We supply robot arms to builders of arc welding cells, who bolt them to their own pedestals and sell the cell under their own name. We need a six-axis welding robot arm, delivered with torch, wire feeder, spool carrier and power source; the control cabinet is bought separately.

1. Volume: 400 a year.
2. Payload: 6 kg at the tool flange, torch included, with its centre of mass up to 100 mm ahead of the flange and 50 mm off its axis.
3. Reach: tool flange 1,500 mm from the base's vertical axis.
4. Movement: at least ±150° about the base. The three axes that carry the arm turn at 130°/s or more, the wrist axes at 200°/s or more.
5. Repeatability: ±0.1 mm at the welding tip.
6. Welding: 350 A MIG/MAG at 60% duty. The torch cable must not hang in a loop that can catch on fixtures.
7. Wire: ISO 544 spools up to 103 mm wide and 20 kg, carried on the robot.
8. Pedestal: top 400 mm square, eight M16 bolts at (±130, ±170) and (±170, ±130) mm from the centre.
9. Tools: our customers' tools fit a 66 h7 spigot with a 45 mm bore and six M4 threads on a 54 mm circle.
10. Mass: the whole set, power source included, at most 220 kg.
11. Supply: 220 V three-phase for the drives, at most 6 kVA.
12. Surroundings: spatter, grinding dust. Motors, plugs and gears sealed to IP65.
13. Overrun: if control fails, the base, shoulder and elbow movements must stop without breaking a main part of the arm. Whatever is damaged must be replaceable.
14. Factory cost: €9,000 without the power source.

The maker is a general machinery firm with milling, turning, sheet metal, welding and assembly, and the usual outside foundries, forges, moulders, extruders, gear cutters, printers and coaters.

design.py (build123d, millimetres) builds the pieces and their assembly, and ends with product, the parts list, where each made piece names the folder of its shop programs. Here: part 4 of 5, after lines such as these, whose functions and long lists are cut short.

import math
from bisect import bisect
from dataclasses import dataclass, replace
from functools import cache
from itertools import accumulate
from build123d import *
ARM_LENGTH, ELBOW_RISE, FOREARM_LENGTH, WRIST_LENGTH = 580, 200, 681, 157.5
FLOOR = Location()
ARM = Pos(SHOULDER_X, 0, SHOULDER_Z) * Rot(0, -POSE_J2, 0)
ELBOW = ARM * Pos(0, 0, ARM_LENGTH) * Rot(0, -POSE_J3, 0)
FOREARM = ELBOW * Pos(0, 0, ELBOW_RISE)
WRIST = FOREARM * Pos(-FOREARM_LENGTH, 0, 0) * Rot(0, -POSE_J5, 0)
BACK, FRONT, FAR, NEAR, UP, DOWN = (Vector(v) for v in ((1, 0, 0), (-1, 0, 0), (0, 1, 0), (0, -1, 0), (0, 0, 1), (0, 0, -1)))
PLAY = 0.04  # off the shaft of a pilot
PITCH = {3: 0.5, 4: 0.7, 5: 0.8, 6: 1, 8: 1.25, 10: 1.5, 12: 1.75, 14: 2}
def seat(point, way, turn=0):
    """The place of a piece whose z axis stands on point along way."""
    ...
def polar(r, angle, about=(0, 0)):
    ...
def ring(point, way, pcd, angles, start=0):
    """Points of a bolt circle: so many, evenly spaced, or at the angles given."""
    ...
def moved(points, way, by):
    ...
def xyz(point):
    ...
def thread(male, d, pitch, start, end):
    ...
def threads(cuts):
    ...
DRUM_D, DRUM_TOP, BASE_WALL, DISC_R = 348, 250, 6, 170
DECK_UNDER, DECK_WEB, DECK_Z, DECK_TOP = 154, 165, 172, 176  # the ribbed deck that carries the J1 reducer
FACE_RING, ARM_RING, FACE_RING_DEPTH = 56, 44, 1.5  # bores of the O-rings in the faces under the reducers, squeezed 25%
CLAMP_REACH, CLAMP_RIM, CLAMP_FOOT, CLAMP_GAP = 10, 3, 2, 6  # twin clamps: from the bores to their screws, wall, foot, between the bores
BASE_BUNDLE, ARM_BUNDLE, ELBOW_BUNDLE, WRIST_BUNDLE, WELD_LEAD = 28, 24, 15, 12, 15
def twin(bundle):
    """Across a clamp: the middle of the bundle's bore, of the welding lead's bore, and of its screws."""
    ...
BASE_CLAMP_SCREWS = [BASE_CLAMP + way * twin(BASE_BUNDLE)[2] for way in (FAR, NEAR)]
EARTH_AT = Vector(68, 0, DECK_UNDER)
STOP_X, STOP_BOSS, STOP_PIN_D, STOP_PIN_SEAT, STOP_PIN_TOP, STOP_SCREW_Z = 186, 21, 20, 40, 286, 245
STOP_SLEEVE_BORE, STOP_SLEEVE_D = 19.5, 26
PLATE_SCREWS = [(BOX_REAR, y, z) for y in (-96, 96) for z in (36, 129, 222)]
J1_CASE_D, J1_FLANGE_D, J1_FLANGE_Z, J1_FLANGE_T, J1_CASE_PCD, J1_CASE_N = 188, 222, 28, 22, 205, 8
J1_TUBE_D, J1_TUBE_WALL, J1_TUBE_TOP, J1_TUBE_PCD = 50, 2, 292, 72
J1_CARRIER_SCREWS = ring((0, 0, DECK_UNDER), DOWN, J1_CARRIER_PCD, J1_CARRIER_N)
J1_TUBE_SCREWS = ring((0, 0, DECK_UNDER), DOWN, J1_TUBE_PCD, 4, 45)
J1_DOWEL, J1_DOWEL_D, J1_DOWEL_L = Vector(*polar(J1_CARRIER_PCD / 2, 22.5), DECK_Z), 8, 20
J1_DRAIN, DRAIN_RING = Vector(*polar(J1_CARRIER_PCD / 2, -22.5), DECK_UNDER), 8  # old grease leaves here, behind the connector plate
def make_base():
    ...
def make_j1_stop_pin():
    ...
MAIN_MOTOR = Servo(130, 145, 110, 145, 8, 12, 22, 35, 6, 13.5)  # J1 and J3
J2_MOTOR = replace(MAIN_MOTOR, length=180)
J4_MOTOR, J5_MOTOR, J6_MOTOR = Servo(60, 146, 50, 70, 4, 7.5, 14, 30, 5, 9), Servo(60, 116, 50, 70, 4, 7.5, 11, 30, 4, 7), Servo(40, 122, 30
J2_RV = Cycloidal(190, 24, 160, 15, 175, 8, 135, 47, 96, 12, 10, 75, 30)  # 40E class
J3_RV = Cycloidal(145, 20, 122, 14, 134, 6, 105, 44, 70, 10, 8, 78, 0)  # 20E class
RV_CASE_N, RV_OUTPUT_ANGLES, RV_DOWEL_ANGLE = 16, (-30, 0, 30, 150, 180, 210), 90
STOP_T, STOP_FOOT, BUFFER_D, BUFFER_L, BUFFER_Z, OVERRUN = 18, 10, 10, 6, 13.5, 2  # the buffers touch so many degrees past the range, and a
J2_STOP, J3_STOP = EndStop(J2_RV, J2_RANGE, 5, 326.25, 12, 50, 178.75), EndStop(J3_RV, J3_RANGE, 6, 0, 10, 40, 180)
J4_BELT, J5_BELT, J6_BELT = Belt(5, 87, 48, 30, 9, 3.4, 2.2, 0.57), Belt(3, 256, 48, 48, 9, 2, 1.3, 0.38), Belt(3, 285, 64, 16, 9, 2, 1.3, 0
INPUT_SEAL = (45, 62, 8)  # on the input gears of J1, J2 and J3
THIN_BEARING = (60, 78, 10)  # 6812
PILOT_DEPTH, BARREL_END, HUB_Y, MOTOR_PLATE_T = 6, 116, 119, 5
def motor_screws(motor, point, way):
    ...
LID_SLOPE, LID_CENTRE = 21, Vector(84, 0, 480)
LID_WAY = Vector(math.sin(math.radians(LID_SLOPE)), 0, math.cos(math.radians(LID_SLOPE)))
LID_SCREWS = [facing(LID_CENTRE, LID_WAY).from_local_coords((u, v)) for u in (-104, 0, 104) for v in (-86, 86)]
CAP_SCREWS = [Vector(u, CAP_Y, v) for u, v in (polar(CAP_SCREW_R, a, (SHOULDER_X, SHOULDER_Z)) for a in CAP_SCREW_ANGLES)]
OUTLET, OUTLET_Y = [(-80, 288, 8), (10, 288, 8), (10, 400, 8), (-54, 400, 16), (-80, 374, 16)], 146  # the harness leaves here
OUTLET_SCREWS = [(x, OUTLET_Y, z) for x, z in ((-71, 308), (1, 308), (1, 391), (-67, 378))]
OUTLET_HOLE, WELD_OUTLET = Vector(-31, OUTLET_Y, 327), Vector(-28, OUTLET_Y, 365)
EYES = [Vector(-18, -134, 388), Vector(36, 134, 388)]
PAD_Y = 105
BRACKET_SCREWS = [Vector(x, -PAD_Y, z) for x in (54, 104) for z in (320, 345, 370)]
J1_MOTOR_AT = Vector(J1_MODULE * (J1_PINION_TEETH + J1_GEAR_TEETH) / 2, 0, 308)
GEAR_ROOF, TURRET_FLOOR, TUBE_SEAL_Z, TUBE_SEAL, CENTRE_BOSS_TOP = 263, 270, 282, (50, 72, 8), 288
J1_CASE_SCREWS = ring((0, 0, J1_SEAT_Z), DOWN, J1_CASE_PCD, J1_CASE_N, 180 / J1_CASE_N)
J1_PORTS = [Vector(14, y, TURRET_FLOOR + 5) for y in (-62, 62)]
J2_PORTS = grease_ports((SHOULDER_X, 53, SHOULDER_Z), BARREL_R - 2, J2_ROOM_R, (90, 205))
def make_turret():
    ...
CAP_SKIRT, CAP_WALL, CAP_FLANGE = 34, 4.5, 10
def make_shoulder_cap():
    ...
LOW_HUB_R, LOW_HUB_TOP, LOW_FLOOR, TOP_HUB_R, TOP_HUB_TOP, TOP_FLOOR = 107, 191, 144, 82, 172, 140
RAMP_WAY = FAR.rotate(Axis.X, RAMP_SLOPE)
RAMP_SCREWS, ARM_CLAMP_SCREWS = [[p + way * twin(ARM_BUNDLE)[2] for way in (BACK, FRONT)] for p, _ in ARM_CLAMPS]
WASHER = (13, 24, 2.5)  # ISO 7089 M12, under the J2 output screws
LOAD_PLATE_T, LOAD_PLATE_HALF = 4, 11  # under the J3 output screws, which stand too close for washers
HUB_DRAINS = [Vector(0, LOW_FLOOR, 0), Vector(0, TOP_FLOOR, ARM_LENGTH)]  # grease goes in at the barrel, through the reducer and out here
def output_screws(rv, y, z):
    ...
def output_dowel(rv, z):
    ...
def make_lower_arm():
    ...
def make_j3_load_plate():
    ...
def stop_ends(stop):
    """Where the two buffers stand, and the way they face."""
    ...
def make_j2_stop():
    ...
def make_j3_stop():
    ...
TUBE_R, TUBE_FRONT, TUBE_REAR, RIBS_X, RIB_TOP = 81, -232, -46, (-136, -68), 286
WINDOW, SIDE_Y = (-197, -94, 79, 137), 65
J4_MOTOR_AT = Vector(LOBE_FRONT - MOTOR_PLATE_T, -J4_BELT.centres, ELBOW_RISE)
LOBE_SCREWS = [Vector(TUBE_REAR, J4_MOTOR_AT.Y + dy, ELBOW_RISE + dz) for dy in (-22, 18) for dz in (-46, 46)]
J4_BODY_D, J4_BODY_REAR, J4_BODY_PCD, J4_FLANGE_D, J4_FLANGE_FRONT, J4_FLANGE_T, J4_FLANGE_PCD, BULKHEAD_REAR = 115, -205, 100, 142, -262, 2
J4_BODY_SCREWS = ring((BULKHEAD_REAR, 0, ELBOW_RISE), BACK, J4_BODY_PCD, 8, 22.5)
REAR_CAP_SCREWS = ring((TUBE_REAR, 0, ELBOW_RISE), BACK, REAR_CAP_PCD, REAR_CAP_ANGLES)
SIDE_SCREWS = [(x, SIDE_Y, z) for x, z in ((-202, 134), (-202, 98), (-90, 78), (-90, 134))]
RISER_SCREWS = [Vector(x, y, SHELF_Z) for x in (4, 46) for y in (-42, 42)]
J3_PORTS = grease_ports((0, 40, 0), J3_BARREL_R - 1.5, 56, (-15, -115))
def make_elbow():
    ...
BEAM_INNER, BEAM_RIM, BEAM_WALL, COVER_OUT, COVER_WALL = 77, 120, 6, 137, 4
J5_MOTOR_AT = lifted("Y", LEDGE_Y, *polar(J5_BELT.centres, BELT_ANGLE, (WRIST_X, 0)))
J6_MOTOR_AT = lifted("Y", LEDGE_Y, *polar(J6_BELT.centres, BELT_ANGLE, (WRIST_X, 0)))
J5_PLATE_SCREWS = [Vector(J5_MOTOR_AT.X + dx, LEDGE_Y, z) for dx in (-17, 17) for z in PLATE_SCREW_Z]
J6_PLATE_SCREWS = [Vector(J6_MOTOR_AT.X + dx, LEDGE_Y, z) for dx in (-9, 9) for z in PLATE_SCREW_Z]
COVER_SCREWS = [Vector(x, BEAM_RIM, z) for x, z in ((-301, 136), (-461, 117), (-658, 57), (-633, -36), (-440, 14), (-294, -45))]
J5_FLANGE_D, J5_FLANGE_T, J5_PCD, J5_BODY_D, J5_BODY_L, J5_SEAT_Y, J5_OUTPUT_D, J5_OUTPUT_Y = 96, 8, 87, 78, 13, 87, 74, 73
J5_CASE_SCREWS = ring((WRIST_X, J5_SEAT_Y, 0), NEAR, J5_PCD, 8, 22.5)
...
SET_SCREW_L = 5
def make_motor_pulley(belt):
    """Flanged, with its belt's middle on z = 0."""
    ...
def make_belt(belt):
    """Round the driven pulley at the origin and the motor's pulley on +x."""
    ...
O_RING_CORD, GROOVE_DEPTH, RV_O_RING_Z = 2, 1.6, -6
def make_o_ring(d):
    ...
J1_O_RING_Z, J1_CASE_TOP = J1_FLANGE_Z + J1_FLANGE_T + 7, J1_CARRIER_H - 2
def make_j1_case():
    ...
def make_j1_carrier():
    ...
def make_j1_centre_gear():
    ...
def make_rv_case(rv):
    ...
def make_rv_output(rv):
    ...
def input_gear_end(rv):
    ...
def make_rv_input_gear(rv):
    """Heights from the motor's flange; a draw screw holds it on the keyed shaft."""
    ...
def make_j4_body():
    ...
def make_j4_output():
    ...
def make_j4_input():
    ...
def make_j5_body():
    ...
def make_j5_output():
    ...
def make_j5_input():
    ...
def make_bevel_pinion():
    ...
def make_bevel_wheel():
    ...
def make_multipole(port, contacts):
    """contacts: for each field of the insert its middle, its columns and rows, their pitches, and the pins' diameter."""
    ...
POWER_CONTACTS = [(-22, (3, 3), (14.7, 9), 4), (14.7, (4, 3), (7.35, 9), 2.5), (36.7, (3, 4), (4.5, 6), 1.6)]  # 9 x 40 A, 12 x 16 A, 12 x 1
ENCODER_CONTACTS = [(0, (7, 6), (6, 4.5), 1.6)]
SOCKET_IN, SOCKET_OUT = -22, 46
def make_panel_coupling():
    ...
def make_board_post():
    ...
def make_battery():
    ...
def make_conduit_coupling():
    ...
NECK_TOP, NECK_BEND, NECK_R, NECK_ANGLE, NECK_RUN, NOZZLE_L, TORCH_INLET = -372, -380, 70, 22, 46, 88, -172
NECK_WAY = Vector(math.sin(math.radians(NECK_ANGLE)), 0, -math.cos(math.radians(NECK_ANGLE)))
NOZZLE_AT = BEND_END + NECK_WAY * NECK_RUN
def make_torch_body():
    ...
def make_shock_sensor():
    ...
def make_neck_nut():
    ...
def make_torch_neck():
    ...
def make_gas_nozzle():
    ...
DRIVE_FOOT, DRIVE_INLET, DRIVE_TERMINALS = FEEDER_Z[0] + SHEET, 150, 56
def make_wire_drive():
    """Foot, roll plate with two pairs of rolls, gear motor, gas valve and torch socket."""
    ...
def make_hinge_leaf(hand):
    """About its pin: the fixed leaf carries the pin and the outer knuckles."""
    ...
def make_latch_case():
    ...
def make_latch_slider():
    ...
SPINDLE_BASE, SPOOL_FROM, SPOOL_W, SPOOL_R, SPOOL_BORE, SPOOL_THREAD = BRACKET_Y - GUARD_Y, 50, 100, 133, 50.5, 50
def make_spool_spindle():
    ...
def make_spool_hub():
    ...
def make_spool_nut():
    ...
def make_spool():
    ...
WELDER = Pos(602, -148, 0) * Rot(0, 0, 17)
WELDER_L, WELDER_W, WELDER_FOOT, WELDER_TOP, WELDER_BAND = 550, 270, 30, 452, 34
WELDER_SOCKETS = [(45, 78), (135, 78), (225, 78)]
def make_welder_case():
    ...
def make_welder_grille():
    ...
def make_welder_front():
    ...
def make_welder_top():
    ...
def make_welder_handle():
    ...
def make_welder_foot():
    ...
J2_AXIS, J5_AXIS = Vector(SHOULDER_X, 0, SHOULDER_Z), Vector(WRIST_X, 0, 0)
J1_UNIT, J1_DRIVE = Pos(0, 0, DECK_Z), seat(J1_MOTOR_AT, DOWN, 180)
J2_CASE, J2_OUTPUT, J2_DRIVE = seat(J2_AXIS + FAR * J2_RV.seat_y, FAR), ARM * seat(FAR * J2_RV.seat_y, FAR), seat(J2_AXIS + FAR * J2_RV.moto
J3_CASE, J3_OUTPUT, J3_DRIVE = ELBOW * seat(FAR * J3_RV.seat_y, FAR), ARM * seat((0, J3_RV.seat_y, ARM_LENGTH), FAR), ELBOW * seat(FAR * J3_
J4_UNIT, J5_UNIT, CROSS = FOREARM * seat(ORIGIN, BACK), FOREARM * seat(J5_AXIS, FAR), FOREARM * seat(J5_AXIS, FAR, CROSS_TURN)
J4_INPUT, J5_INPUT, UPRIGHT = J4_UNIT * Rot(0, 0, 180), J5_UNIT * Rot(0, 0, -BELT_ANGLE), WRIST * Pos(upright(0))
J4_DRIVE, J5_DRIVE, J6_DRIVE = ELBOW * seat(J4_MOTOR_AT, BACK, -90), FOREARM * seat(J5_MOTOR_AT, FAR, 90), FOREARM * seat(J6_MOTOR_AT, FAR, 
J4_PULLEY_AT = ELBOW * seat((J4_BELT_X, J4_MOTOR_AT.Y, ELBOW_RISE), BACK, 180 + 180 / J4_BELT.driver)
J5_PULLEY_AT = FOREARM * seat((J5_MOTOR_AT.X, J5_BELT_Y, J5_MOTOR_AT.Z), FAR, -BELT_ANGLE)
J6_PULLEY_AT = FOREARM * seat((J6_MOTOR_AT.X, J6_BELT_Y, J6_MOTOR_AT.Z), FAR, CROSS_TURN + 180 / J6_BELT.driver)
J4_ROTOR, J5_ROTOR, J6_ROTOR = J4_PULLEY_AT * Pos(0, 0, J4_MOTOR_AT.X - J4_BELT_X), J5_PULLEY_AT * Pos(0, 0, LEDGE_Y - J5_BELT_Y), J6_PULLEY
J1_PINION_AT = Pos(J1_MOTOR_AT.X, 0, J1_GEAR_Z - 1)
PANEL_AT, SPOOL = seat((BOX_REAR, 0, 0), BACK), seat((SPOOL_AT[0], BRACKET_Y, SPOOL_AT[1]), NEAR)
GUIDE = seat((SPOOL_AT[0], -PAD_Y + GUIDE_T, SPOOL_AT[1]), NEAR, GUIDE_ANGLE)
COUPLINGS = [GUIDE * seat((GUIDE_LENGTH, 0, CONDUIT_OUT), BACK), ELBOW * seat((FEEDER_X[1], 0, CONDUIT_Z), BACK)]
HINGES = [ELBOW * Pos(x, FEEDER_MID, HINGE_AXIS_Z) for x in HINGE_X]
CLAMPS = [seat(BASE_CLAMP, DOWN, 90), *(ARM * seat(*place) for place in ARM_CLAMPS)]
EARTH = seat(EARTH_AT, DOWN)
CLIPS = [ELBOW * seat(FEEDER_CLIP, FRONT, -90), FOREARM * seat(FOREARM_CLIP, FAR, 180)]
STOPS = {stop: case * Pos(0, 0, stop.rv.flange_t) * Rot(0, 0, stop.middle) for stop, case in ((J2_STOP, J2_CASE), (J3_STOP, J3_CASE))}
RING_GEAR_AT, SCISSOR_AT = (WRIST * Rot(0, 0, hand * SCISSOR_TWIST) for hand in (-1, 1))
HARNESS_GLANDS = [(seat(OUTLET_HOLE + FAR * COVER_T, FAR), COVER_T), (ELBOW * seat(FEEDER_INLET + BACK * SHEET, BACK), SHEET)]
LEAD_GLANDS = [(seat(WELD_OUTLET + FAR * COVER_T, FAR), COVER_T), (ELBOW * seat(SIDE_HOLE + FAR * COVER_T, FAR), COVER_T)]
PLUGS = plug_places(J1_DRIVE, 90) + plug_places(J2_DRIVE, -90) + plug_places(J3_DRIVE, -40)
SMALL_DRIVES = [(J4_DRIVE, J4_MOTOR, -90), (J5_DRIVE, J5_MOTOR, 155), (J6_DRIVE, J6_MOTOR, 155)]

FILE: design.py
POWER_PLUGS, ENCODER_PLUGS = ([drive * seat((motor.frame / 2 + SMALL_SHOULDER, 0, -f * motor.length), BACK, turn) for drive, motor, turn in SMALL_DRIVES] for f in SMALL_SOCKETS)


def set_screw(place, belt):
    motor, _, _, z = MOTOR_PULLEYS[belt]
    return place, [(motor.key_top + SET_SCREW_L, 0, z)], BACK


def stop_screws(stop):
    return STOPS[stop], ring(UP * STOP_FOOT, UP, stop.rv.pcd, stop.angles[1:-1]), UP


def other_case_screws(stop):
    return STOPS[stop], ring(ORIGIN, UP, stop.rv.pcd, [stop.angles[-1] + k * 360 / RV_CASE_N for k in range(RV_CASE_N - stop.screws)]), UP


# name: standard, thread, length, frame, where the heads bear, the way they face, the body that carries them
# All but the earth screw go in with medium threadlocker, which also seals those that reach into grease.
CAP, BUTTON, GRUB = "ISO4762", "ISO7380", "ISO4026"
SCREWS = {
    "J1 carrier screw": (CAP, 10, 35, FLOOR, J1_CARRIER_SCREWS, DOWN, "base"),
    "J1 tube screw": (CAP, 4, 12, FLOOR, moved(J1_TUBE_SCREWS, DOWN, 5), DOWN, "base"),
    "Earth screw": (CAP, 5, 8, FLOOR, [EARTH_AT + DOWN * LUG_T], DOWN, "base"),
    "Stop pin screw": (GRUB, 5, 10, FLOOR, [(STOP_X + STOP_PIN_D / 2 - PLAY / 2 + 10, 0, STOP_SCREW_Z)], BACK, "base"),
    "Base clamp screw": (CAP, 5, 10, FLOOR, moved(BASE_CLAMP_SCREWS, DOWN, CLAMP_FOOT), DOWN, "base"),
    "Connector plate screw": (CAP, 5, 10, FLOOR, moved(PLATE_SCREWS, BACK, PANEL_T), BACK, "base"),
    "Connector screw": (CAP, 4, 8, PANEL_AT, on_top(MULTIPOLE_SCREWS, PANEL_T + 4), UP, "base"),
    "Board screw": (CAP, 3, 6, PANEL_AT, on_top(BOARD_POSTS, -BOARD_LIFT - BOARD_T), DOWN, "base"),
    "Battery screw": (CAP, 3, 6, PANEL_AT, on_top(BATTERY_SCREWS, -2), DOWN, "base"),
    "J1 case screw": (CAP, 8, 35, FLOOR, moved(J1_CASE_SCREWS, DOWN, J1_FLANGE_T), DOWN, "turret"),
    "J1 motor screw": (CAP, 8, 25, J1_DRIVE, motor_screws(MAIN_MOTOR, DOWN * MAIN_MOTOR.flange, DOWN), DOWN, "turret"),
    "J1 pinion screw": (GRUB, 5, 5, J1_PINION_AT, [(MAIN_MOTOR.key_top + 5, 0, J1_PINION_SCREW_Z)], BACK, "J1 rotor"),
    "J1 end screw": (CAP, 6, 14, J1_PINION_AT, [(0, 0, J1_SHAFT_END - END_WASHER[2])], DOWN, "J1 rotor"),
    "J2 case screw": (CAP, 8, 35, *other_case_screws(J2_STOP), "turret"),
    "J2 stop screw": (CAP, 8, 45, *stop_screws(J2_STOP), "turret"),
    "J2 motor screw": (CAP, 8, 25, J2_DRIVE, motor_screws(MAIN_MOTOR, DOWN * MAIN_MOTOR.flange, DOWN), DOWN, "turret"),
    "J2 draw screw": (CAP, 6, 40, J2_DRIVE, [(0, 0, input_gear_end(J2_RV))], UP, "J2 rotor"),
    "Cap screw": (CAP, 5, 18, FLOOR, moved(CAP_SCREWS, NEAR, CAP_FLANGE), NEAR, "turret"),
    "Lid screw": (BUTTON, 4, 8, FLOOR, moved(LID_SCREWS, LID_WAY, COVER_T), LID_WAY, "turret"),
    "Outlet screw": (BUTTON, 4, 8, FLOOR, moved(OUTLET_SCREWS, FAR, COVER_T), FAR, "turret"),
    "Bracket screw": (CAP, 6, 14, FLOOR, moved(BRACKET_SCREWS, NEAR, BRACKET_T), NEAR, "turret"),
    "Spindle screw": (CAP, 8, 25, FLOOR, [(x, -PAD_Y + GUIDE_T, z) for x, z in SPINDLE_SCREWS], FAR, "turret"),
    "Guard screw": (BUTTON, 4, 10, SPOOL, ring((0, 0, SPINDLE_BASE + GUARD_T), UP, GUARD_PCD, 3, 90), UP, "turret"),
    "J2 output screw": (CAP, 12, 40, ARM, output_screws(J2_RV, LOW_FLOOR - 2 + WASHER[2], 0), FAR, "lower arm"),
    "J3 output screw": (CAP, 10, 35, ARM, output_screws(J3_RV, TOP_FLOOR - 2 + LOAD_PLATE_T, ARM_LENGTH), FAR, "lower arm"),
    "Ramp screw": (CAP, 5, 10, ARM, moved(RAMP_SCREWS, RAMP_WAY, CLAMP_FOOT), RAMP_WAY, "lower arm"),
    "Arm clamp screw": (CAP, 5, 10, ARM, moved(ARM_CLAMP_SCREWS, FAR, CLAMP_FOOT), FAR, "lower arm"),
    "J3 case screw": (CAP, 6, 30, *other_case_screws(J3_STOP), "elbow"),
    "J3 stop screw": (CAP, 6, 40, *stop_screws(J3_STOP), "elbow"),
    "J3 motor screw": (CAP, 8, 25, J3_DRIVE, motor_screws(MAIN_MOTOR, DOWN * MAIN_MOTOR.flange, DOWN), DOWN, "elbow"),
    "J3 draw screw": (CAP, 6, 70, J3_DRIVE, [(0, 0, input_gear_end(J3_RV))], UP, "J3 rotor"),
    "J4 body screw": (CAP, 5, 20, ELBOW, J4_BODY_SCREWS, BACK, "elbow"),
    "J4 motor screw": (CAP, 4, 12, J4_DRIVE, motor_screws(J4_MOTOR, DOWN * J4_MOTOR.flange, DOWN), DOWN, "elbow"),
    "J4 plate screw": (CAP, 4, 12, ELBOW, moved(LOBE_SCREWS, FRONT, TUBE_REAR - J4_MOTOR_AT.X), FRONT, "elbow"),
    "J4 cover screw": (BUTTON, 4, 8, ELBOW, moved(LOBE_SCREWS, BACK, COVER_T), BACK, "elbow"),
    "Rear cap screw": (CAP, 4, 10, ELBOW, moved(REAR_CAP_SCREWS, BACK, REAR_CAP_T), BACK, "elbow"),
    "J4 tube screw": (CAP, 3, 10, ELBOW, ring((TUBE_REAR + REAR_CAP_H + 5, 0, ELBOW_RISE), BACK, BUSH_PCD, 4, 45), BACK, "elbow"),
    "Side plate screw": (BUTTON, 4, 8, ELBOW, moved(SIDE_SCREWS, FAR, COVER_T), FAR, "elbow"),
    "Riser screw": (CAP, 6, 20, ELBOW, moved(RISER_SCREWS, UP, 12), UP, "elbow"),
    "Shelf screw": (CAP, 6, 20, ELBOW, moved(SHELF_SCREWS, UP, SHELF_T), UP, "elbow"),
    "Chassis screw": (CAP, 6, 8, ELBOW, on_top(FLOOR_SCREWS, DRIVE_FOOT), UP, "elbow"),
    "Wire drive screw": (CAP, 6, 14, ELBOW, on_top(DRIVE_SCREWS, DRIVE_FOOT + 5), UP, "elbow"),
    "Front post screw": (BUTTON, 4, 8, ELBOW, [(FEEDER_X[0], POST_Y, z) for z in POST_SCREW_Z], FRONT, "elbow"),
    "Rear post screw": (BUTTON, 4, 8, ELBOW, [(FEEDER_X[1], POST_Y, z) for z in POST_SCREW_Z], BACK, "elbow"),
    "Feeder clip screw": (CAP, 5, 12, CLIPS[0], [UP * CLIP_TAB], UP, "elbow"),
    "Feeder cover screw": (BUTTON, 4, 8, ELBOW, [(x, FEEDER_Y[1], z) for x in POST_X for z in COVER_SCREW_Z], FAR, "elbow"),
    "Fixed leaf screw": (BUTTON, 4, 6, ELBOW, on_top(hinge_screws(1), FEEDER_Z[1] - SHEET), DOWN, "elbow"),
    "Door leaf screw": (BUTTON, 4, 6, ELBOW, on_top(hinge_screws(-1), FEEDER_Z[1] - SHEET), DOWN, "feeder door"),
    "Latch screw": (BUTTON, 3, 5, ELBOW, [(x, FEEDER_Y[0], z) for x, z in LATCH_SCREWS], NEAR, "feeder door"),
    "J4 pulley screw": (GRUB, 4, SET_SCREW_L, *set_screw(J4_PULLEY_AT, J4_BELT), "J4 rotor"),
    "Drive tube screw": (CAP, 4, 12, J4_INPUT, ring((0, 0, J4_INPUT_END + 6), UP, J4_INPUT_PCD, 6), UP, "J4 input"),
    "J4 flange screw": (CAP, 5, 30, FOREARM, moved(J4_FLANGE_SCREWS, BACK, J4_FLANGE_T), BACK, "forearm"),
    "J5 case screw": (CAP, 3, 14, FOREARM, moved(J5_CASE_SCREWS, NEAR, J5_FLANGE_T), NEAR, "forearm"),
    "J5 motor screw": (CAP, 4, 12, J5_DRIVE, motor_screws(J5_MOTOR, DOWN * J5_MOTOR.flange, DOWN), DOWN, "forearm"),
    "J6 motor screw": (CAP, 4, 10, J6_DRIVE, motor_screws(J6_MOTOR, DOWN * J6_MOTOR.flange, DOWN), DOWN, "forearm"),
    "J5 plate screw": (CAP, 4, 10, FOREARM, moved(J5_PLATE_SCREWS, FAR, MOTOR_PLATE_T), FAR, "forearm"),
    "J6 plate screw": (CAP, 4, 10, FOREARM, moved(J6_PLATE_SCREWS, FAR, MOTOR_PLATE_T), FAR, "forearm"),
    "Forearm clip screw": (CAP, 5, 8, CLIPS[1], [UP * CLIP_TAB], UP, "forearm"),
    "Forearm cover screw": (CAP, 4, 16, FOREARM, moved(COVER_SCREWS, FAR, COVER_SEAT - BEAM_RIM), FAR, "forearm"),
    "J5 pulley screw": (GRUB, 4, SET_SCREW_L, *set_screw(J5_PULLEY_AT, J5_BELT), "J5 rotor"),
    "J6 pulley screw": (GRUB, 3, SET_SCREW_L, *set_screw(J6_PULLEY_AT, J6_BELT), "J6 rotor"),
    "J5 input screw": (CAP, 3, 10, J5_INPUT, ring((0, 0, J5_INPUT_END + 5), UP, J5_INPUT_PCD, 6), UP, "J5 input"),
    "Cheek screw": (CAP, 4, 30, WRIST, CHEEK_SCREWS, NEAR, "wrist"),
    "Retainer screw": (CAP, 3, 14, WRIST, moved(RETAINER_SCREWS, DOWN, 8), DOWN, "wrist"),
    "Ring gear screw": (CAP, 4, 18, WRIST, GEAR_SCREWS, UP, "flange"),
    "Flange screw": (BUTTON, 4, 10, WRIST, FLANGE_SCREWS, DOWN, "flange"),
    "Torch disc screw": (CAP, 4, 18, WRIST, moved(TOOL_SCREWS, DOWN, -WRIST_LENGTH - DISC_FOOT), DOWN, "flange"),
    "Leg screw": (CAP, 4, 16, WRIST, LEG_TOP_SCREWS, UP, "flange"),
    "Torch screw": (CAP, 4, 25, WRIST, LEG_FOOT_SCREWS, BACK, "flange"),
}


def screws(name):
    standard, d, length, frame, places, way, _ = SCREWS[name]
    return [frame * seat(p, way) * make_screw(standard, d, length) for p in places]


def ports(frame, cuts):
    return [frame * seat(c.at[0] - c.way * 1.5, c.way) for c in cuts if c.kind == "tap"]


GREASE_PLUGS = [seat(p, UP) for p in J1_PORTS] + ports(FLOOR, J2_PORTS) + ports(ELBOW, J3_PORTS) + [seat(J1_DRAIN, DOWN)] + [ARM * seat(p, FAR) for p in HUB_DRAINS] + ports(WRIST, J6_PORT)


def on(body, frame, point, way):
    """A point of a cable and its heading, given in a link's frame."""
    at = (frame * Pos(Vector(point))).position
    return body, at, ((frame * Pos(Vector(point) + Vector(way))).position - at).normalized()


def laid(way, offset):
    """The points of a cable that keeps its place in the bundle along way."""
    through, last = [], way[0][2]
    for body, point, heading in way:
        if last.cross(heading).length > 1e-6:
            offset = offset.rotate(Axis(ORIGIN, last.cross(heading)), last.get_angle(heading))
        through.append((body, point + offset, heading))
        last = heading
    return through


def cable(d, through, finish="black rubber"):
    return {"d": d, "finish": finish, "through": [[body, xyz(point), xyz(way)] for body, point, way in through]}


def clamped(body, k, bundle, way, bore_number=0):
    return on(body, CLAMPS[k], (twin(bundle)[bore_number], 0, bundle / 2 + CLAMP_RIM), way)


def through_gland(body, gland, size, way):
    return [on(body, gland[0], (0, 0, z), way) for z in (-GLAND_THREAD, size[2])[::int(way.Z)]]


def clipped(body, k, way):
    return on(body, CLIPS[k], (CLIP_REACH, 0, WRIST_BUNDLE / 2 + CLIP_RIM), way)


def up_the_arm(bore_number):
    """From the J2 axis through both clamps to the J3 axis."""
    x = twin(ARM_BUNDLE)[bore_number]
    return [on("lower arm", ARM, (x + 13, 222, 0), (-0.1, -0.65, 0.75)), clamped("lower arm", 1, ARM_BUNDLE, NEAR, bore_number), on("lower arm", ARM, (x + 25, 168, 300), UP),
            clamped("lower arm", 2, ARM_BUNDLE, NEAR, bore_number), on("lower arm", ARM, (x, 186, ARM_LENGTH), (0, 0.8, 0.6))]


# Torsion cables, good for 360 degrees a metre each way. A clamp, gland or clip grips them on both sides of J1, J2, J3 and J4,
# and a spatter-proof sleeve covers them where they run outside. The welding lead runs beside the bundle, in bores and glands of its own.
TRUNK = [
    clamped("base", 0, BASE_BUNDLE, FAR), on("base", FLOOR, (8, 0, 134), UP), on("turret", FLOOR, (8, 0, J1_TUBE_TOP), UP),
    on("turret", FLOOR, (-16, 64, OUTLET_HOLE.Z + 2), (-0.45, 1, 0)), *through_gland("turret", HARNESS_GLANDS[0], BIG_GLAND, UP),
    on("turret", FLOOR, (-85, 273, 389), (-0.6, 0.15, 0.8)), *up_the_arm(0),
]
WELD_WAY = [
    clamped("base", 0, BASE_BUNDLE, FAR, 1), on("base", FLOOR, (-14.5, 0, 134), UP), on("turret", FLOOR, (-14.5, 0, J1_TUBE_TOP + 4), UP),
    *through_gland("turret", LEAD_GLANDS[0], SMALL_GLAND, UP), on("turret", FLOOR, (-72, 276, 412), (-0.6, 0.2, 0.8)), *up_the_arm(1),
]
ELBOW_WAY = through_gland("elbow", LEAD_GLANDS[1], SMALL_GLAND, DOWN)
WRIST_WAY = [on("elbow", ELBOW, (FEEDER_X[0] - 8, 150, 150), (0, -0.6, 0.8)), clipped("elbow", 0, NEAR)]
FEEDER_WAY = [on("elbow", ELBOW, (-26, y, FEEDER_INLET.Z), NEAR) for y in (150, FEEDER_INLET.Y + 36)]
FEEDER_WAY += [on("elbow", ELBOW, (x, FEEDER_INLET.Y, FEEDER_INLET.Z), BACK) for x in (FEEDER_X[0], DRIVE_TERMINALS)]


def harness(d, start, in_base, in_arm, tail, finish="black rubber"):
    """From the connector plate along the trunk, with its place in the base's bundle and, if it goes so far, in the arm's."""
    trunk = laid(TRUNK, Vector(0, *in_base))[:3] + (laid(TRUNK, Vector(0, *in_arm))[3:] if in_arm else [])
    return cable(d, [on("base", PANEL_AT, start, DOWN), *trunk, *tail], finish)


def branch_sleeve(d, in_arm, way):
    return cable(d, laid(TRUNK, Vector(0, *in_arm))[-1:] + way)


def pin(port, k):
    """The inside of a multipole connector, for motor k."""
    return port[0][0] + 14 * (k % 3 - 1), port[0][1] + 14 * (k // 3) - 7, PANEL_T - 16


def coupling(k):
    return *SOCKET_AT[k], PANEL_T + SOCKET_IN


def into_plug(body, k):
    return on(body, PLUGS[k], (0, PLUG_NOSE, PLUG_H - 2), NEAR)


def into_small_plug(body, place):
    return on(body, place, (0, SMALL_NOSE, SMALL_LEAD_H), NEAR)


def through_elbow(dx, dz):
    return laid(ELBOW_WAY, Vector(dx, 0, dz))


def into_feeder(dx, dz):
    return laid(FEEDER_WAY, Vector(dx, 0, dz))


def through_j4(k, plug):
    """Lead k of four: beside the torch cable from the feeder's clip to the forearm's, which are 440 apart, then to its plug in a loop that lets the motor be drawn out."""
    y, z = polar(12.2, 26 * k - 39)
    a, b = 2.5 * (1, -1, -1, 1)[k], 2.5 * (-1, -1, 1, 1)[k]
    end = (FOREARM.inverse() * plug * Pos(0, SMALL_NOSE + (24 if k < 2 else 10), SMALL_LEAD_H)).position
    start = Vector(-338 - a, -28, 41 - b)
    back = Vector(end.X, start.Y, end.Z)
    tube = [on("elbow", FOREARM, (2 + a, y + 22, z), NEAR), on("elbow", FOREARM, (-20, y, z), FRONT), on("forearm", FOREARM, (-265, y, z), FRONT)]
    collar = [on("forearm", FOREARM, (-280, y + 25, z - 6), (0, 1, -0.4)), on("forearm", FOREARM, (-299, 55, 0.8 * z - 15), (-1, 0, -0.4))]
    lobe = laid([on("forearm", FOREARM, (-327, 54, -27), FRONT), clipped("forearm", 1, FAR), on("forearm", FOREARM, (-346, 54, 22), (0.2, 0, 1))], Vector(0, a, b))
    loop = [on("forearm", FOREARM, start + FAR * 58, NEAR), on("forearm", FOREARM, start, NEAR), on("forearm", FOREARM, (start + back) / 2 + NEAR * (back - start).length / 2, back - start)]
    loop += [on("forearm", FOREARM, back, FAR)] * (end.Y > -10)
    return [*laid(WRIST_WAY, Vector(a, 0.8 * b, 0.6 * b)), *tube, *collar, *lobe, *loop, into_small_plug("forearm", plug)]


def welder_lead(k):
    return cable(WELD_LEAD, [on("base", WELDER, (-39, *WELDER_SOCKETS[k]), FRONT), on("base", PANEL_AT, (*SOCKET_AT[k], PANEL_T + SOCKET_OUT), DOWN)])


def backup_leads(hand, colour):
    """One pole, from the battery to its board and from there to the encoder connector."""
    top, side = -BOARD_LIFT - BOARD_T, hand * XH_PITCH / 2
    cell = [(BATTERY_AT[0] - 28, BATTERY_AT[1] + side, -13), (BOARD_AT[0] + BOARD_BATTERY_X, BOARD_AT[1] + side, top - 4)]
    output, socket = (BOARD_AT[0] - hand * PH_PITCH / 2, BOARD_AT[1] - BOARD_OUTPUT_Y, top - 6), (ENCODER_PORT[0][0] - 24 - side, ENCODER_PORT[0][1], PANEL_T - 16)
    return cable(1.6, [on("base", PANEL_AT, p, FRONT) for p in cell], colour), cable(1.6, [on("base", PANEL_AT, output, DOWN), on("base", PANEL_AT, socket, UP)], colour)


CONDUIT_BOW = [((510, -10, 825), (0.52, 0.85, -0.11)), ((745, 390, 845), (0.12, 0.47, 0.87)), ((460, 165, 1135), (-0.55, -0.81, 0.2))]
POWER, SIGNAL, GAS = "orange rubber", "green rubber", "blue rubber"
CABLES = [
    harness(8, pin(POWER_PORT, 0), (-1.5, -9.9), None, [on("turret", FLOOR, (0, -30, 320), NEAR), on("turret", FLOOR, (0, -57, 347), UP), into_plug("turret", 0)], POWER),
    harness(5, pin(ENCODER_PORT, 0), (-8, -7.1), None, [on("turret", FLOOR, (-14, -76, 362), UP), into_plug("turret", 1)], SIGNAL),
    harness(8, pin(POWER_PORT, 1), (-10, 0.1), None, [into_plug("turret", 2)], POWER),
    harness(5, pin(ENCODER_PORT, 1), (-9.4, 6.7), None, [into_plug("turret", 3)], SIGNAL),
    harness(8, pin(POWER_PORT, 2), (3, -1.8), (-0.5, -2.8), [*through_elbow(3.4, 0), on("elbow", ELBOW, (-106, -2, 97), (0.35, -0.94, 0)), on("elbow", ELBOW, (-98, -28, 60), DOWN), into_plug("elbow", 4)], POWER),
    harness(5, pin(ENCODER_PORT, 2), (9.1, -4.3), (5.7, -5.4), [*through_elbow(-1.3, -4.6), on("elbow", ELBOW, (-116, -22, 90), (0.35, -0.94, 0)), on("elbow", ELBOW, (-104, -46, 62), (0.1, -0.3, -1)), into_plug("elbow", 5)], SIGNAL),
    harness(6, pin(POWER_PORT, 3), (-3.9, -3.3), (-7.3, -4.5), [*through_elbow(-4.4, 0), on("elbow", ELBOW, (-144, -58, 120), (0, -1, 0.4)), into_small_plug("elbow", POWER_PLUGS[0])]),
    harness(5, pin(ENCODER_PORT, 3), (4.8, -8.1), (2, -8.9), [*through_elbow(-1.3, 4.6), on("elbow", ELBOW, (-184, -58, 120), (-0.25, -1, 0.4)), into_small_plug("elbow", ENCODER_PLUGS[0])]),
    harness(5, pin(POWER_PORT, 4), (7.1, 9.1), (4.4, 7.9), through_j4(1, POWER_PLUGS[1])),
    harness(5, pin(ENCODER_PORT, 4), (10.2, 5), (7.9, 4.3), through_j4(2, ENCODER_PLUGS[1])),
    harness(5, pin(POWER_PORT, 5), (5, 4.5), (2.9, 2.8), through_j4(0, POWER_PLUGS[2])),
    harness(5, pin(ENCODER_PORT, 5), (11.5, 0.1), (8.3, -0.8), through_j4(3, ENCODER_PLUGS[2])),
    harness(7, coupling(1), (1.2, 10.5), (-1.8, 7.8), into_feeder(5.5, -5.8)),
    harness(8, coupling(2), (-3, 4), (-7.2, 2.5), into_feeder(6.6, 2.6), GAS),
    cable(WELD_LEAD, [on("base", PANEL_AT, coupling(0), DOWN), *WELD_WAY, *into_feeder(-4.4, 0)]),
    cable(ARM_BUNDLE, TRUNK[5:9]), cable(ARM_BUNDLE, TRUNK[-2:]), branch_sleeve(ELBOW_BUNDLE, (0, -4.4), ELBOW_WAY[:1]), branch_sleeve(WRIST_BUNDLE, (4.8, 3), WRIST_WAY),
    *[welder_lead(k) for k in range(3)],
    # the torch cable, 890 long: its bow pays out the 869 that the straight wrist takes, and the torch's swivel takes J6's turns
    cable(16, [on("elbow", FOREARM, (16, 0, 0), FRONT), on("elbow", FOREARM, (-30, 0, 0), FRONT), on("forearm", FOREARM, (-440, 0, 0), FRONT), on("forearm", FOREARM, (-606, 0, 46), FRONT),
               on("wrist", WRIST, (0, 0, -44), DOWN), on("flange", WRIST, (0, 0, TORCH_INLET), DOWN)]),
    # the wire conduit, 1800 long for the 1390 between its couplings with the arm down; its slack bows to the far side
    cable(12, [on("turret", COUPLINGS[0], (0, 0, 20), UP), *[on("turret", FLOOR, *point) for point in CONDUIT_BOW], on("elbow", COUPLINGS[1], (0, 0, 20), DOWN)]),
    cable(1.2, [on("turret", SPOOL, (*polar(79, 110), 96), (1, 0.36, 0)), on("turret", COUPLINGS[0], (0, 0, -12), UP)], "copper"),
    cable(4, [on("elbow", COUPLINGS[1], (0, 0, -12), DOWN), on("elbow", ELBOW, (DRIVE_INLET, 0, ELBOW_RISE), FRONT)], "white rubber"),  # liner, from the conduit to the rolls
    cable(4, [on("base", PANEL_AT, (POWER_PORT[0][0] - 50, POWER_PORT[0][1], PANEL_T - 16), DOWN), on("base", FLOOR, (170, -16, 112), (-1, 0.3, 0)), on("base", EARTH, (LUG_END, 0, LUG_TUBE / 2), FRONT)], "yellow rubber"),  # earth
    *[lead for pole in ((1, "red rubber"), (-1, "black rubber")) for lead in backup_leads(*pole)],
]

if __name__ == "__main__":
    main_case, main_rotor, plug, small_plug, grease_plug = make_motor_case(MAIN_MOTOR), make_motor_rotor(MAIN_MOTOR), make_motor_plug(), make_small_plug(), make_grease_plug()
    assembly = Compound(children=[
        make_base(),  # Base-1
        Pos(STOP_X, 0, DRUM_TOP - STOP_PIN_SEAT) * make_j1_stop_pin(),  # J1 stop pin-1
        Pos(STOP_X, 0, DRUM_TOP) * make_washer(STOP_SLEEVE_BORE, STOP_SLEEVE_D, STOP_PIN_TOP - DRUM_TOP - 1),  # Stop sleeve-1

        Pos(J1_DRAIN.X, J1_DRAIN.Y, DECK_Z + O_RING_CORD / 2 - FACE_RING_DEPTH) * make_o_ring(DRAIN_RING),  # Drain O-ring-1
        PANEL_AT * make_connector_plate(),  # Connector plate-1
        PANEL_AT * Pos(*POWER_PORT[0], PANEL_T) * make_multipole(POWER_PORT, POWER_CONTACTS),  # Multipole connector-1
        PANEL_AT * Pos(*ENCODER_PORT[0], PANEL_T) * make_multipole(ENCODER_PORT, ENCODER_CONTACTS),  # Encoder connector-1
        *[PANEL_AT * Pos(p) * make_panel_coupling() for p in on_top(SOCKET_AT, PANEL_T)],  # Panel coupling
        *[PANEL_AT * seat(p, DOWN) * make_nut(SOCKET_D, 30, 5) for p in on_top(SOCKET_AT, 0)],  # Coupling nut
        *[PANEL_AT * seat(p, DOWN) * make_board_post() for p in on_top(BOARD_POSTS, 0)],  # Board post
        PANEL_AT * seat((*BOARD_AT, -BOARD_LIFT), DOWN) * make_battery_board(),  # Battery board-1
        PANEL_AT * seat((*BATTERY_AT, 0), DOWN) * make_battery(),  # Battery-1
        EARTH * make_earth_lug(),  # Earth lug-1
        CLAMPS[0] * make_harness_clamp(BASE_BUNDLE),  # Base clamp-1
        *[Pos(0, 0, z + O_RING_CORD / 2 - FACE_RING_DEPTH) * make_o_ring(FACE_RING) for z in (DECK_Z, DECK_UNDER)],  # Deck O-ring
        seat((0, 0, DECK_UNDER), DOWN) * make_j1_tube_collar(),  # J1 tube collar-1
        Pos(0, 0, J1_TUBE_TOP - J1_TUBE_LENGTH) * make_j1_cable_tube(),  # J1 cable tube-1
        *[seat(UP * z, way) * make_end_bush(J1_TUBE_D, J1_TUBE_WALL) for z, way in ((J1_TUBE_TOP, UP), (J1_TUBE_TOP - J1_TUBE_LENGTH, DOWN))],  # J1 end bush
        Pos(J1_DOWEL + DOWN * J1_DOWEL_L / 2) * make_dowel(J1_DOWEL_D, J1_DOWEL_L),  # J1 dowel-1
        J1_UNIT * make_j1_carrier(),  # J1 carrier-1
        J1_UNIT * make_j1_case(),  # J1 case-1
        J1_UNIT * Pos(0, 0, J1_O_RING_Z) * make_o_ring(J1_CASE_D - 2 * GROOVE_DEPTH),  # J1 O-ring-1
        J1_UNIT * make_j1_centre_gear(),  # J1 centre gear-1
        make_turret(),  # Turret-1
        *[place * make_ring(THIN_BEARING, True) for place in (Pos(0, 0, GEAR_ROOF), J4_UNIT * Pos(0, 0, TUBE_REAR))],  # Thin bearing outer
        *[place * make_ring(THIN_BEARING, False) for place in (Pos(0, 0, GEAR_ROOF), J4_UNIT * Pos(0, 0, TUBE_REAR))],  # Thin bearing inner
        seat((0, 0, TUBE_SEAL_Z), DOWN) * make_seal(*TUBE_SEAL),  # Tube seal-1
        *[drive * Pos(0, 0, PILOT_DEPTH) * make_seal(*INPUT_SEAL) for drive in (J1_DRIVE, J2_DRIVE, J3_DRIVE)],  # Input seal
        *[drive * main_case for drive in (J1_DRIVE, J3_DRIVE)],  # Main motor
        *[drive * main_rotor for drive in (seat(J1_MOTOR_AT, DOWN), J3_DRIVE)],  # Main rotor
        J2_DRIVE * make_motor_case(J2_MOTOR),  # J2 motor-1
        J2_DRIVE * make_motor_rotor(J2_MOTOR),  # J2 rotor-1
        *[place * plug for place in PLUGS],  # Motor plug
        *[place * small_plug for place in POWER_PLUGS],  # Power plug
        *[place * small_plug for place in ENCODER_PLUGS],  # Encoder plug
        *[place * grease_plug for place in GREASE_PLUGS],  # Grease plug
        J1_PINION_AT * make_j1_pinion(),  # J1 pinion-1
        J1_PINION_AT * make_sealing_cap(),  # Sealing cap-1
        J1_PINION_AT * seat(UP * J1_SHAFT_END, DOWN) * make_washer(*END_WASHER),  # End washer-1
        J2_CASE * make_rv_case(J2_RV),  # J2 case-1
        J2_CASE * Pos(0, 0, RV_O_RING_Z) * make_o_ring(J2_RV.spigot - 2 * GROOVE_DEPTH),  # J2 O-ring-1
        J2_OUTPUT * make_rv_output(J2_RV),  # J2 output-1
        J2_DRIVE * make_rv_input_gear(J2_RV),  # J2 input gear-1
        STOPS[J2_STOP] * make_j2_stop(),  # J2 stop-1
        STOPS[J3_STOP] * make_j3_stop(),  # J3 stop-1
        *[place * seat(*end) * make_buffer() for stop, place in STOPS.items() for end in stop_ends(stop)],  # Stop buffer
        ARM * seat(J2_STOP.pin_at(J2_STOP.pin_tip, 0), FAR) * make_dowel(J2_STOP.pin, J2_STOP.pin_length),  # J2 stop pin-1
        ARM * seat(J3_STOP.pin_at(J3_STOP.pin_tip, ARM_LENGTH), FAR) * make_dowel(J3_STOP.pin, J3_STOP.pin_length),  # J3 stop pin-1
        ARM * seat(output_dowel(J2_RV, 0) + NEAR * 12, FAR) * make_dowel(J2_RV.dowel, 30),  # J2 dowel-1
        Pos(J2_AXIS) * make_shoulder_cap(),  # Shoulder cap-1
        seat(LID_CENTRE, LID_WAY) * make_turret_lid(),  # Turret lid-1
        seat(FAR * (OUTLET_Y + COVER_T), NEAR) * make_outlet_plate(),  # Outlet plate-1
        *[place * make_gland(BIG_GLAND, ARM_BUNDLE) for place, _ in HARNESS_GLANDS],  # Harness gland
        *[place * seat(DOWN * sheet, DOWN) * make_nut(*BIG_GLAND[:2], 4) for place, sheet in HARNESS_GLANDS],  # Harness gland nut
        *[place * make_gland(SMALL_GLAND, WELD_LEAD) for place, _ in LEAD_GLANDS],  # Lead gland
        *[place * seat(DOWN * sheet, DOWN) * make_nut(*SMALL_GLAND[:2], 4) for place, sheet in LEAD_GLANDS],  # Lead gland nut
        *[place * make_clip() for place in CLIPS],  # Lead clip
        *[Pos(p) * make_eye_bolt() for p in EYES],  # Eye bolt
        seat(NEAR * PAD_Y, NEAR) * make_spool_bracket(),  # Spool bracket-1
        GUIDE * make_conduit_guide(),  # Conduit guide-1
        SPOOL * make_spool_spindle(),  # Spool spindle-1
        SPOOL * make_spool_hub(),  # Spool hub-1
        SPOOL * make_spool(),  # Spool-1
        SPOOL * make_spool_nut(),  # Spool nut-1
        SPOOL * Pos(0, 0, SPINDLE_BASE) * make_guard_disc(),  # Guard disc-1
        SPOOL * Pos(0, 0, SPINDLE_BASE + GUARD_T) * Rot(0, 0, GUARD_ARC[0]) * make_guard_band(),  # Guard band-1
        *[place * make_conduit_coupling() for place in COUPLINGS],  # Conduit coupling
        *[place * seat(DOWN * sheet, DOWN) * make_nut(CONDUIT_THREAD, 22, 5) for place, sheet in zip(COUPLINGS, (GUIDE_T, SHEET))],  # Conduit nut
        ARM * make_lower_arm(),  # Lower arm-1
        *[place * Pos(0, 0, rv.output_z + FACE_RING_DEPTH - O_RING_CORD / 2) * make_o_ring(ARM_RING) for place, rv in ((J2_OUTPUT, J2_RV), (J3_OUTPUT, J3_RV))],  # Arm O-ring
        *[ARM * seat(p, FAR) * make_washer(*WASHER) for p in output_screws(J2_RV, LOW_FLOOR - 2, 0)],  # J2 output washer
        *[ARM * seat((0, TOP_FLOOR - 2, ARM_LENGTH), FAR, turn) * make_j3_load_plate() for turn in (0, 180)],  # J3 load plate
        *[place * make_harness_clamp(ARM_BUNDLE) for place in CLAMPS[1:]],  # Arm clamp
        ELBOW * make_elbow(),  # Elbow-1
        J3_CASE * make_rv_case(J3_RV),  # J3 case-1
        J3_CASE * Pos(0, 0, RV_O_RING_Z) * make_o_ring(J3_RV.spigot - 2 * GROOVE_DEPTH),  # J3 O-ring-1
        J3_OUTPUT * make_rv_output(J3_RV),  # J3 output-1
        J3_DRIVE * make_rv_input_gear(J3_RV),  # J3 input gear-1
        ARM * seat(output_dowel(J3_RV, ARM_LENGTH) + NEAR * 12, FAR) * make_dowel(J3_RV.dowel, 28),  # J3 dowel-1
        ELBOW * seat(FAR * (SIDE_Y + COVER_T), NEAR) * make_side_plate(),  # Side plate-1
        J4_UNIT * make_j4_body(),  # J4 body-1
        J4_UNIT * make_j4_output(),  # J4 output-1
        J4_INPUT * make_j4_input(),  # J4 input shaft-1
        J4_INPUT * Pos(0, 0, J4_INPUT_END) * make_j4_drive_tube(),  # J4 drive tube-1
        J4_INPUT * Pos(0, 0, J4_BELT_X) * make_belt(J4_BELT),  # J4 belt-1
        J4_DRIVE * make_motor_case(J4_MOTOR),  # J4 motor-1
        J4_ROTOR * make_motor_rotor(J4_MOTOR),  # J4 rotor-1
        J4_PULLEY_AT * make_motor_pulley(J4_BELT),  # J4 motor pulley-1
        ELBOW * seat(J4_MOTOR_AT, BACK) * make_j4_motor_plate(),  # J4 motor plate-1
        J4_UNIT * Pos(0, 0, TUBE_REAR) * make_j4_rear_cap(),  # J4 rear cap-1
        ELBOW * seat(BACK * TUBE_REAR, BACK) * make_j4_belt_cover(),  # J4 belt cover-1
        J4_UNIT * Pos(0, 0, TUBE_REAR + REAR_CAP_H) * make_j4_tube_flange(),  # J4 tube flange-1
        J4_UNIT * Pos(0, 0, TUBE_REAR + REAR_CAP_H + 5 - J4_TUBE_LENGTH) * make_j4_cable_tube(),  # J4 cable tube-1
        J4_UNIT * Pos(0, 0, TUBE_REAR + REAR_CAP_H + 5) * make_end_bush(J4_TUBE_D, J4_TUBE_WALL),  # J4 end bush-1
        J4_UNIT * Pos(0, 0, J4_FLANGE_FRONT - FRONT_BUSH_T) * make_j4_front_bush(),  # J4 front bush-1
        ELBOW * make_feeder_riser(),  # Feeder riser-1
        ELBOW * Pos(0, 0, RISER_TOP) * make_feeder_shelf(),  # Feeder shelf-1
        ELBOW * make_feeder_chassis(),  # Feeder chassis-1
        *[ELBOW * Pos(x, POST_Y, 0) * make_feeder_post() for x in POST_X],  # Feeder post
        ELBOW * make_feeder_cover(),  # Feeder cover-1
        ELBOW * make_feeder_door(),  # Feeder door-1
        *[place * make_hinge_leaf(1) for place in HINGES],  # Fixed leaf
        *[place * make_hinge_leaf(-1) for place in HINGES],  # Door leaf
        ELBOW * Pos(LATCH_AT) * make_latch_case(),  # Latch case-1
        ELBOW * Pos(LATCH_AT) * make_latch_slider(),  # Latch slider-1
        ELBOW * make_wire_drive(),  # Wire drive-1
        FOREARM * make_forearm(),  # Forearm-1
        FOREARM * make_forearm_cover(),  # Forearm cover-1
        *[FOREARM * seat(p, BACK) * make_gland(SPARE_GLAND, 0) for p in SPARE_GLANDS],  # Spare gland
        J5_UNIT * make_j5_body(),  # J5 body-1
        WRIST * seat(ORIGIN, FAR) * make_j5_output(),  # J5 output-1
        J5_INPUT * make_j5_input(),  # J5 input shaft-1
        J5_INPUT * Pos(0, 0, J5_INPUT_END) * make_j5_pulley(),  # J5 pulley-1
        J5_INPUT * Pos(0, 0, J5_BELT_Y) * make_belt(J5_BELT),  # J5 belt-1
        J5_DRIVE * make_motor_case(J5_MOTOR),  # J5 motor-1
        J5_ROTOR * make_motor_rotor(J5_MOTOR),  # J5 rotor-1
        J5_PULLEY_AT * make_motor_pulley(J5_BELT),  # J5 motor pulley-1
        FOREARM * seat(J5_MOTOR_AT + FAR * MOTOR_PLATE_T, NEAR) * make_j5_motor_plate(),  # J5 motor plate-1
        J6_DRIVE * make_motor_case(J6_MOTOR),  # J6 motor-1
        J6_ROTOR * make_motor_rotor(J6_MOTOR),  # J6 rotor-1
        J6_PULLEY_AT * make_motor_pulley(J6_BELT),  # J6 motor pulley-1
        FOREARM * seat(J6_MOTOR_AT + FAR * MOTOR_PLATE_T, NEAR) * make_j6_motor_plate(),  # J6 motor plate-1
        CROSS * Pos(0, 0, J6_BELT_Y) * make_belt(J6_BELT),  # J6 belt-1
        CROSS * Pos(0, 0, QUILL_END) * make_j6_pulley(),  # J6 pulley-1
        CROSS * make_cross_shaft(),  # Cross shaft-1
        CROSS * make_cross_key(),  # Cross key-1
        CROSS * Pos(0, 0, CROSS_THREAD) * make_nut(8, 13, 6.8),  # Cross nut-1
        CROSS * Pos(0, 0, UPRIGHT_Y) * make_bevel_pinion(),  # Bevel pinion-1
        CROSS * seat((-6, 0, CROSS_PIN_Y), BACK) * make_dowel(2, 12),  # Pinion pin-1
        *[J5_UNIT * Pos(0, 0, y) * make_ring(CROSS_BEARING, True) for y in (CROSS_BEARING_Y, CROSS_COLLAR[1])],  # Cross bearing outer
        *[J5_UNIT * Pos(0, 0, y) * make_ring(CROSS_BEARING, False) for y in (CROSS_BEARING_Y, CROSS_COLLAR[1])],  # Cross bearing inner
        J5_UNIT * make_quill(),  # Quill-1
        WRIST * make_wrist_body(),  # Wrist body-1
        UPRIGHT * make_pinion_shaft(),  # Pinion shaft-1
        UPRIGHT * make_bearing_spacer(),  # Bearing spacer-1
        UPRIGHT * Pos(0, 0, LOW_BEARING_Z - SHIM[2]) * make_washer(*SHIM),  # Bevel shim-1
        UPRIGHT * make_bevel_wheel(),  # Bevel wheel-1
        UPRIGHT * seat((-9, 0, WHEEL_PIN_Z), BACK) * make_dowel(3, 18),  # Wheel pin-1
        UPRIGHT * Pos(0, 0, LOW_BEARING_Z) * make_ring(LOW_BEARING, True),  # Low bearing outer-1
        UPRIGHT * Pos(0, 0, LOW_BEARING_Z) * make_ring(LOW_BEARING, False),  # Low bearing inner-1
        UPRIGHT * Pos(0, 0, TOP_BEARING_Z) * make_ring(TOP_BEARING, True),  # Top bearing outer-1
        UPRIGHT * Pos(0, 0, TOP_BEARING_Z) * make_ring(TOP_BEARING, False),  # Top bearing inner-1
        UPRIGHT * make_bearing_plug(),  # Bearing plug-1
        WRIST * Pos(0, 0, J6_BEARING_Z) * make_ring(J6_BEARING, True),  # J6 bearing outer-1
        WRIST * Pos(0, 0, J6_BEARING_Z) * make_ring(J6_BEARING, False),  # J6 bearing inner-1
        WRIST * seat((0, 0, CHAMBER_TOP + TOP_SEAL[2]), DOWN) * make_seal(*TOP_SEAL),  # J6 top seal-1
        WRIST * Pos(0, 0, RETAINER_FOOT) * make_seal(*LOW_SEAL),  # J6 low seal-1
        WRIST * make_bearing_retainer(),  # Bearing retainer-1
        WRIST * make_j6_spindle(),  # J6 spindle-1
        RING_GEAR_AT * make_ring_gear(),  # Ring gear-1
        SCISSOR_AT * make_scissor_gear(),  # Scissor gear-1
        *[WRIST * Rot(0, 0, a) * seat((SPRING_R, -SPRING_FITTED / 2, GEAR_TO), FAR) * make_washer(SPRING_D - 2 * SPRING_WIRE, SPRING_D, SPRING_FITTED) for a in SPRING_ANGLES],  # Scissor spring
        *[RING_GEAR_AT * Pos(p) * make_shoulder_screw() for p in SCISSOR_SCREWS],  # Scissor screw
        WRIST * make_tool_flange(),  # Tool flange-1
        WRIST * make_torch_disc(),  # Torch disc-1
        WRIST * make_torch_leg(),  # Torch leg-1
        *[WRIST * Pos(p + DOWN * LEG_DOWEL[1] / 2) * make_dowel(*LEG_DOWEL) for p in LEG_DOWELS],  # Leg dowel
        *[WRIST * seat(p + FRONT * TORCH_DOWEL[1] / 2, BACK) * make_dowel(*TORCH_DOWEL) for p in TORCH_DOWELS],  # Torch dowel
        WRIST * make_torch_body(),  # Torch body-1
        WRIST * make_shock_sensor(),  # Shock sensor-1
        WRIST * make_neck_nut(),  # Neck nut-1
        WRIST * make_torch_neck(),  # Torch neck-1
        WRIST * seat(NOZZLE_AT, NECK_WAY) * make_gas_nozzle(),  # Gas nozzle-1
        WELDER * make_welder_case(),  # Welder case-1
        WELDER * make_welder_front(),  # Welder front-1
        WELDER * make_welder_top(),  # Welder top-1
        *[WELDER * place * make_welder_grille() for place in (Pos(0, 0, 0), Pos(240, WELDER_W, 0) * Rot(0, 0, 180))],  # Welder grille
        *[WELDER * Pos(x, WELDER_W / 2, WELDER_TOP) * make_welder_handle() for x in (66, 455)],  # Welder handle
        *[WELDER * Pos(x, y, 0) * make_welder_foot() for x in (70, 470) for y in (28, WELDER_W - 28)],  # Welder foot
        *screws("J1 carrier screw"),  # J1 carrier screw
        *screws("J1 tube screw"),  # J1 tube screw
        *screws("Earth screw"),  # Earth screw
        *screws("Stop pin screw"),  # Stop pin screw
        *screws("Base clamp screw"),  # Base clamp screw
        *screws("Connector plate screw"),  # Connector plate screw
        *screws("Connector screw"),  # Connector screw
        *screws("Board screw"),  # Board screw
        *screws("Battery screw"),  # Battery screw
        *screws("J1 case screw"),  # J1 case screw
        *screws("J1 motor screw"),  # J1 motor screw
        *screws("J1 pinion screw"),  # J1 pinion screw
        *screws("J1 end screw"),  # J1 end screw
        *screws("J2 case screw"),  # J2 case screw
        *screws("J2 stop screw"),  # J2 stop screw
        *screws("J2 motor screw"),  # J2 motor screw
        *screws("J2 draw screw"),  # J2 draw screw
        *screws("Cap screw"),  # Cap screw
        *screws("Lid screw"),  # Lid screw
        *screws("Outlet screw"),  # Outlet screw
        *screws("Bracket screw"),  # Bracket screw
        *screws("Spindle screw"),  # Spindle screw
        *screws("Guard screw"),  # Guard screw
        *screws("J2 output screw"),  # J2 output screw
        *screws("J3 output screw"),  # J3 output screw
        *screws("Ramp screw"),  # Ramp screw
        *screws("Arm clamp screw"),  # Arm clamp screw
        *screws("J3 case screw"),  # J3 case screw
        *screws("J3 stop screw"),  # J3 stop screw
        *screws("J3 motor screw"),  # J3 motor screw
        *screws("J3 draw screw"),  # J3 draw screw
        *screws("J4 body screw"),  # J4 body screw
        *screws("J4 motor screw"),  # J4 motor screw
        *screws("J4 plate screw"),  # J4 plate screw
        *screws("J4 cover screw"),  # J4 cover screw
        *screws("Rear cap screw"),  # Rear cap screw
        *screws("J4 tube screw"),  # J4 tube screw
        *screws("Side plate screw"),  # Side plate screw
        *screws("Riser screw"),  # Riser screw
        *screws("Shelf screw"),  # Shelf screw
        *screws("Chassis screw"),  # Chassis screw
        *screws("Wire drive screw"),  # Wire drive screw
        *screws("Front post screw"),  # Front post screw
        *screws("Rear post screw"),  # Rear post screw
        *screws("Feeder clip screw"),  # Feeder clip screw
        *screws("Feeder cover screw"),  # Feeder cover screw
        *screws("Fixed leaf screw"),  # Fixed leaf screw
        *screws("Door leaf screw"),  # Door leaf screw
        *screws("Latch screw"),  # Latch screw
        *screws("J4 pulley screw"),  # J4 pulley screw
        *screws("Drive tube screw"),  # Drive tube screw
        *screws("J4 flange screw"),  # J4 flange screw
        *screws("J5 case screw"),  # J5 case screw
        *screws("J5 motor screw"),  # J5 motor screw
        *screws("J6 motor screw"),  # J6 motor screw
        *screws("J5 plate screw"),  # J5 plate screw
        *screws("J6 plate screw"),  # J6 plate screw
        *screws("Forearm clip screw"),  # Forearm clip screw
        *screws("Forearm cover screw"),  # Forearm cover screw
        *screws("J5 pulley screw"),  # J5 pulley screw
        *screws("J6 pulley screw"),  # J6 pulley screw
        *screws("J5 input screw"),  # J5 input screw
        *screws("Cheek screw"),  # Cheek screw
        *screws("Retainer screw"),  # Retainer screw
        *screws("Ring gear screw"),  # Ring gear screw
        *screws("Flange screw"),  # Flange screw
        *screws("Torch disc screw"),  # Torch disc screw
        *screws("Leg screw"),  # Leg screw
        *screws("Torch screw"),  # Torch screw
    ])

    GREEN, BLACK, STEEL, BRIGHT, BRASS = "#62c81e paint", "black paint", "blackened steel", "steel", "#b8962e brass"
    IRON, DUCTILE, CAST_ALU, ALU, MILD, C45, ALLOY = "cast iron", "ductile iron", "aluminium A356", "aluminium 6061-T6", "mild steel S235", "steel C45", "alloy steel 42CrMo4"
    # the aluminium castings come from the foundry in the T6 temper
    MADE = {
        "Base": (IRON, GREEN), "Turret": (DUCTILE, GREEN), "Shoulder cap": (CAST_ALU, GREEN), "Lower arm": (CAST_ALU, GREEN), "Elbow": (CAST_ALU, GREEN),
        "Forearm": (CAST_ALU, GREEN), "Forearm cover": (CAST_ALU, GREEN), "Wrist body": (CAST_ALU, GREEN),
        "Connector plate": (MILD, GREEN), "Turret lid": (MILD, GREEN), "Outlet plate": (MILD, GREEN), "Side plate": (MILD, GREEN), "J4 belt cover": (MILD, GREEN),
        "J4 motor plate": (MILD, STEEL), "J5 motor plate": (MILD, STEEL), "J6 motor plate": (MILD, STEEL), "Battery board": ("FR4", "green plastic"),
        "J1 tube collar": (MILD, STEEL), "J1 cable tube": ("stainless steel 304", "stainless steel"), "J1 pinion": (ALLOY, BRIGHT),
        "J1 stop pin": (MILD, STEEL), "J2 stop": (MILD, STEEL), "J3 stop": (MILD, STEEL), "J3 load plate": (MILD, STEEL), "J4 front bush": ("acetal (POM)", "black plastic"), "Scissor gear": (ALLOY, BRIGHT),
        "J4 drive tube": (ALU, "aluminium"), "J4 rear cap": (ALU, GREEN), "J4 tube flange": (ALU, "aluminium"), "J4 cable tube": ("stainless steel 304", "stainless steel"),
        "J5 pulley": (ALU, "aluminium"), "J6 pulley": (ALU, "aluminium"), "Quill": (C45, STEEL), "Cross shaft": (ALLOY, STEEL), "Pinion shaft": (ALLOY, BRIGHT),
        "Bearing spacer": (MILD, STEEL), "Bearing plug": (ALU, GREEN), "J6 spindle": (C45, STEEL), "Ring gear": (ALLOY, BRIGHT), "Bearing retainer": (C45, STEEL), "Tool flange": (C45, STEEL),
        "Torch disc": (ALU, "aluminium"), "Torch leg": (ALU, "aluminium"),
        "Feeder riser": (ALU, "black anodised aluminium"), "Feeder shelf": (ALU, "black anodised aluminium"), "Feeder post": (ALU, "aluminium"),
        "Feeder chassis": ("steel DC01", GREEN), "Feeder cover": ("steel DC01", GREEN), "Feeder door": ("steel DC01", GREEN),
        "Spool bracket": (MILD, BLACK), "Conduit guide": (MILD, BLACK), "Guard disc": ("acrylic", "clear"), "Guard band": ("acrylic", "clear"),
    }
    pieces = {name: {"folder": name.lower().replace(" ", "_"), "material": material, "finish": finish} for name, (material, finish) in MADE.items()}
    pieces["Wrist body"]["threads"] = threads([c for c in WRIST_CUTS if c.kind == "thread"])
    pieces["Cross shaft"]["threads"] = thread(True, 8, PITCH[8], (0, 0, CROSS_THREAD), (0, 0, CROSS_END))
    pieces["Bearing plug"]["threads"] = thread(True, PLUG_THREAD, PLUG_PITCH, (0, 0, BULGE_TOP - PLUG_LENGTH), (0, 0, BULGE_TOP))
    pieces |= {name: {"bought": f"{standard} M{d}x{length}", "finish": STEEL} for name, (standard, d, length, *_) in SCREWS.items()}
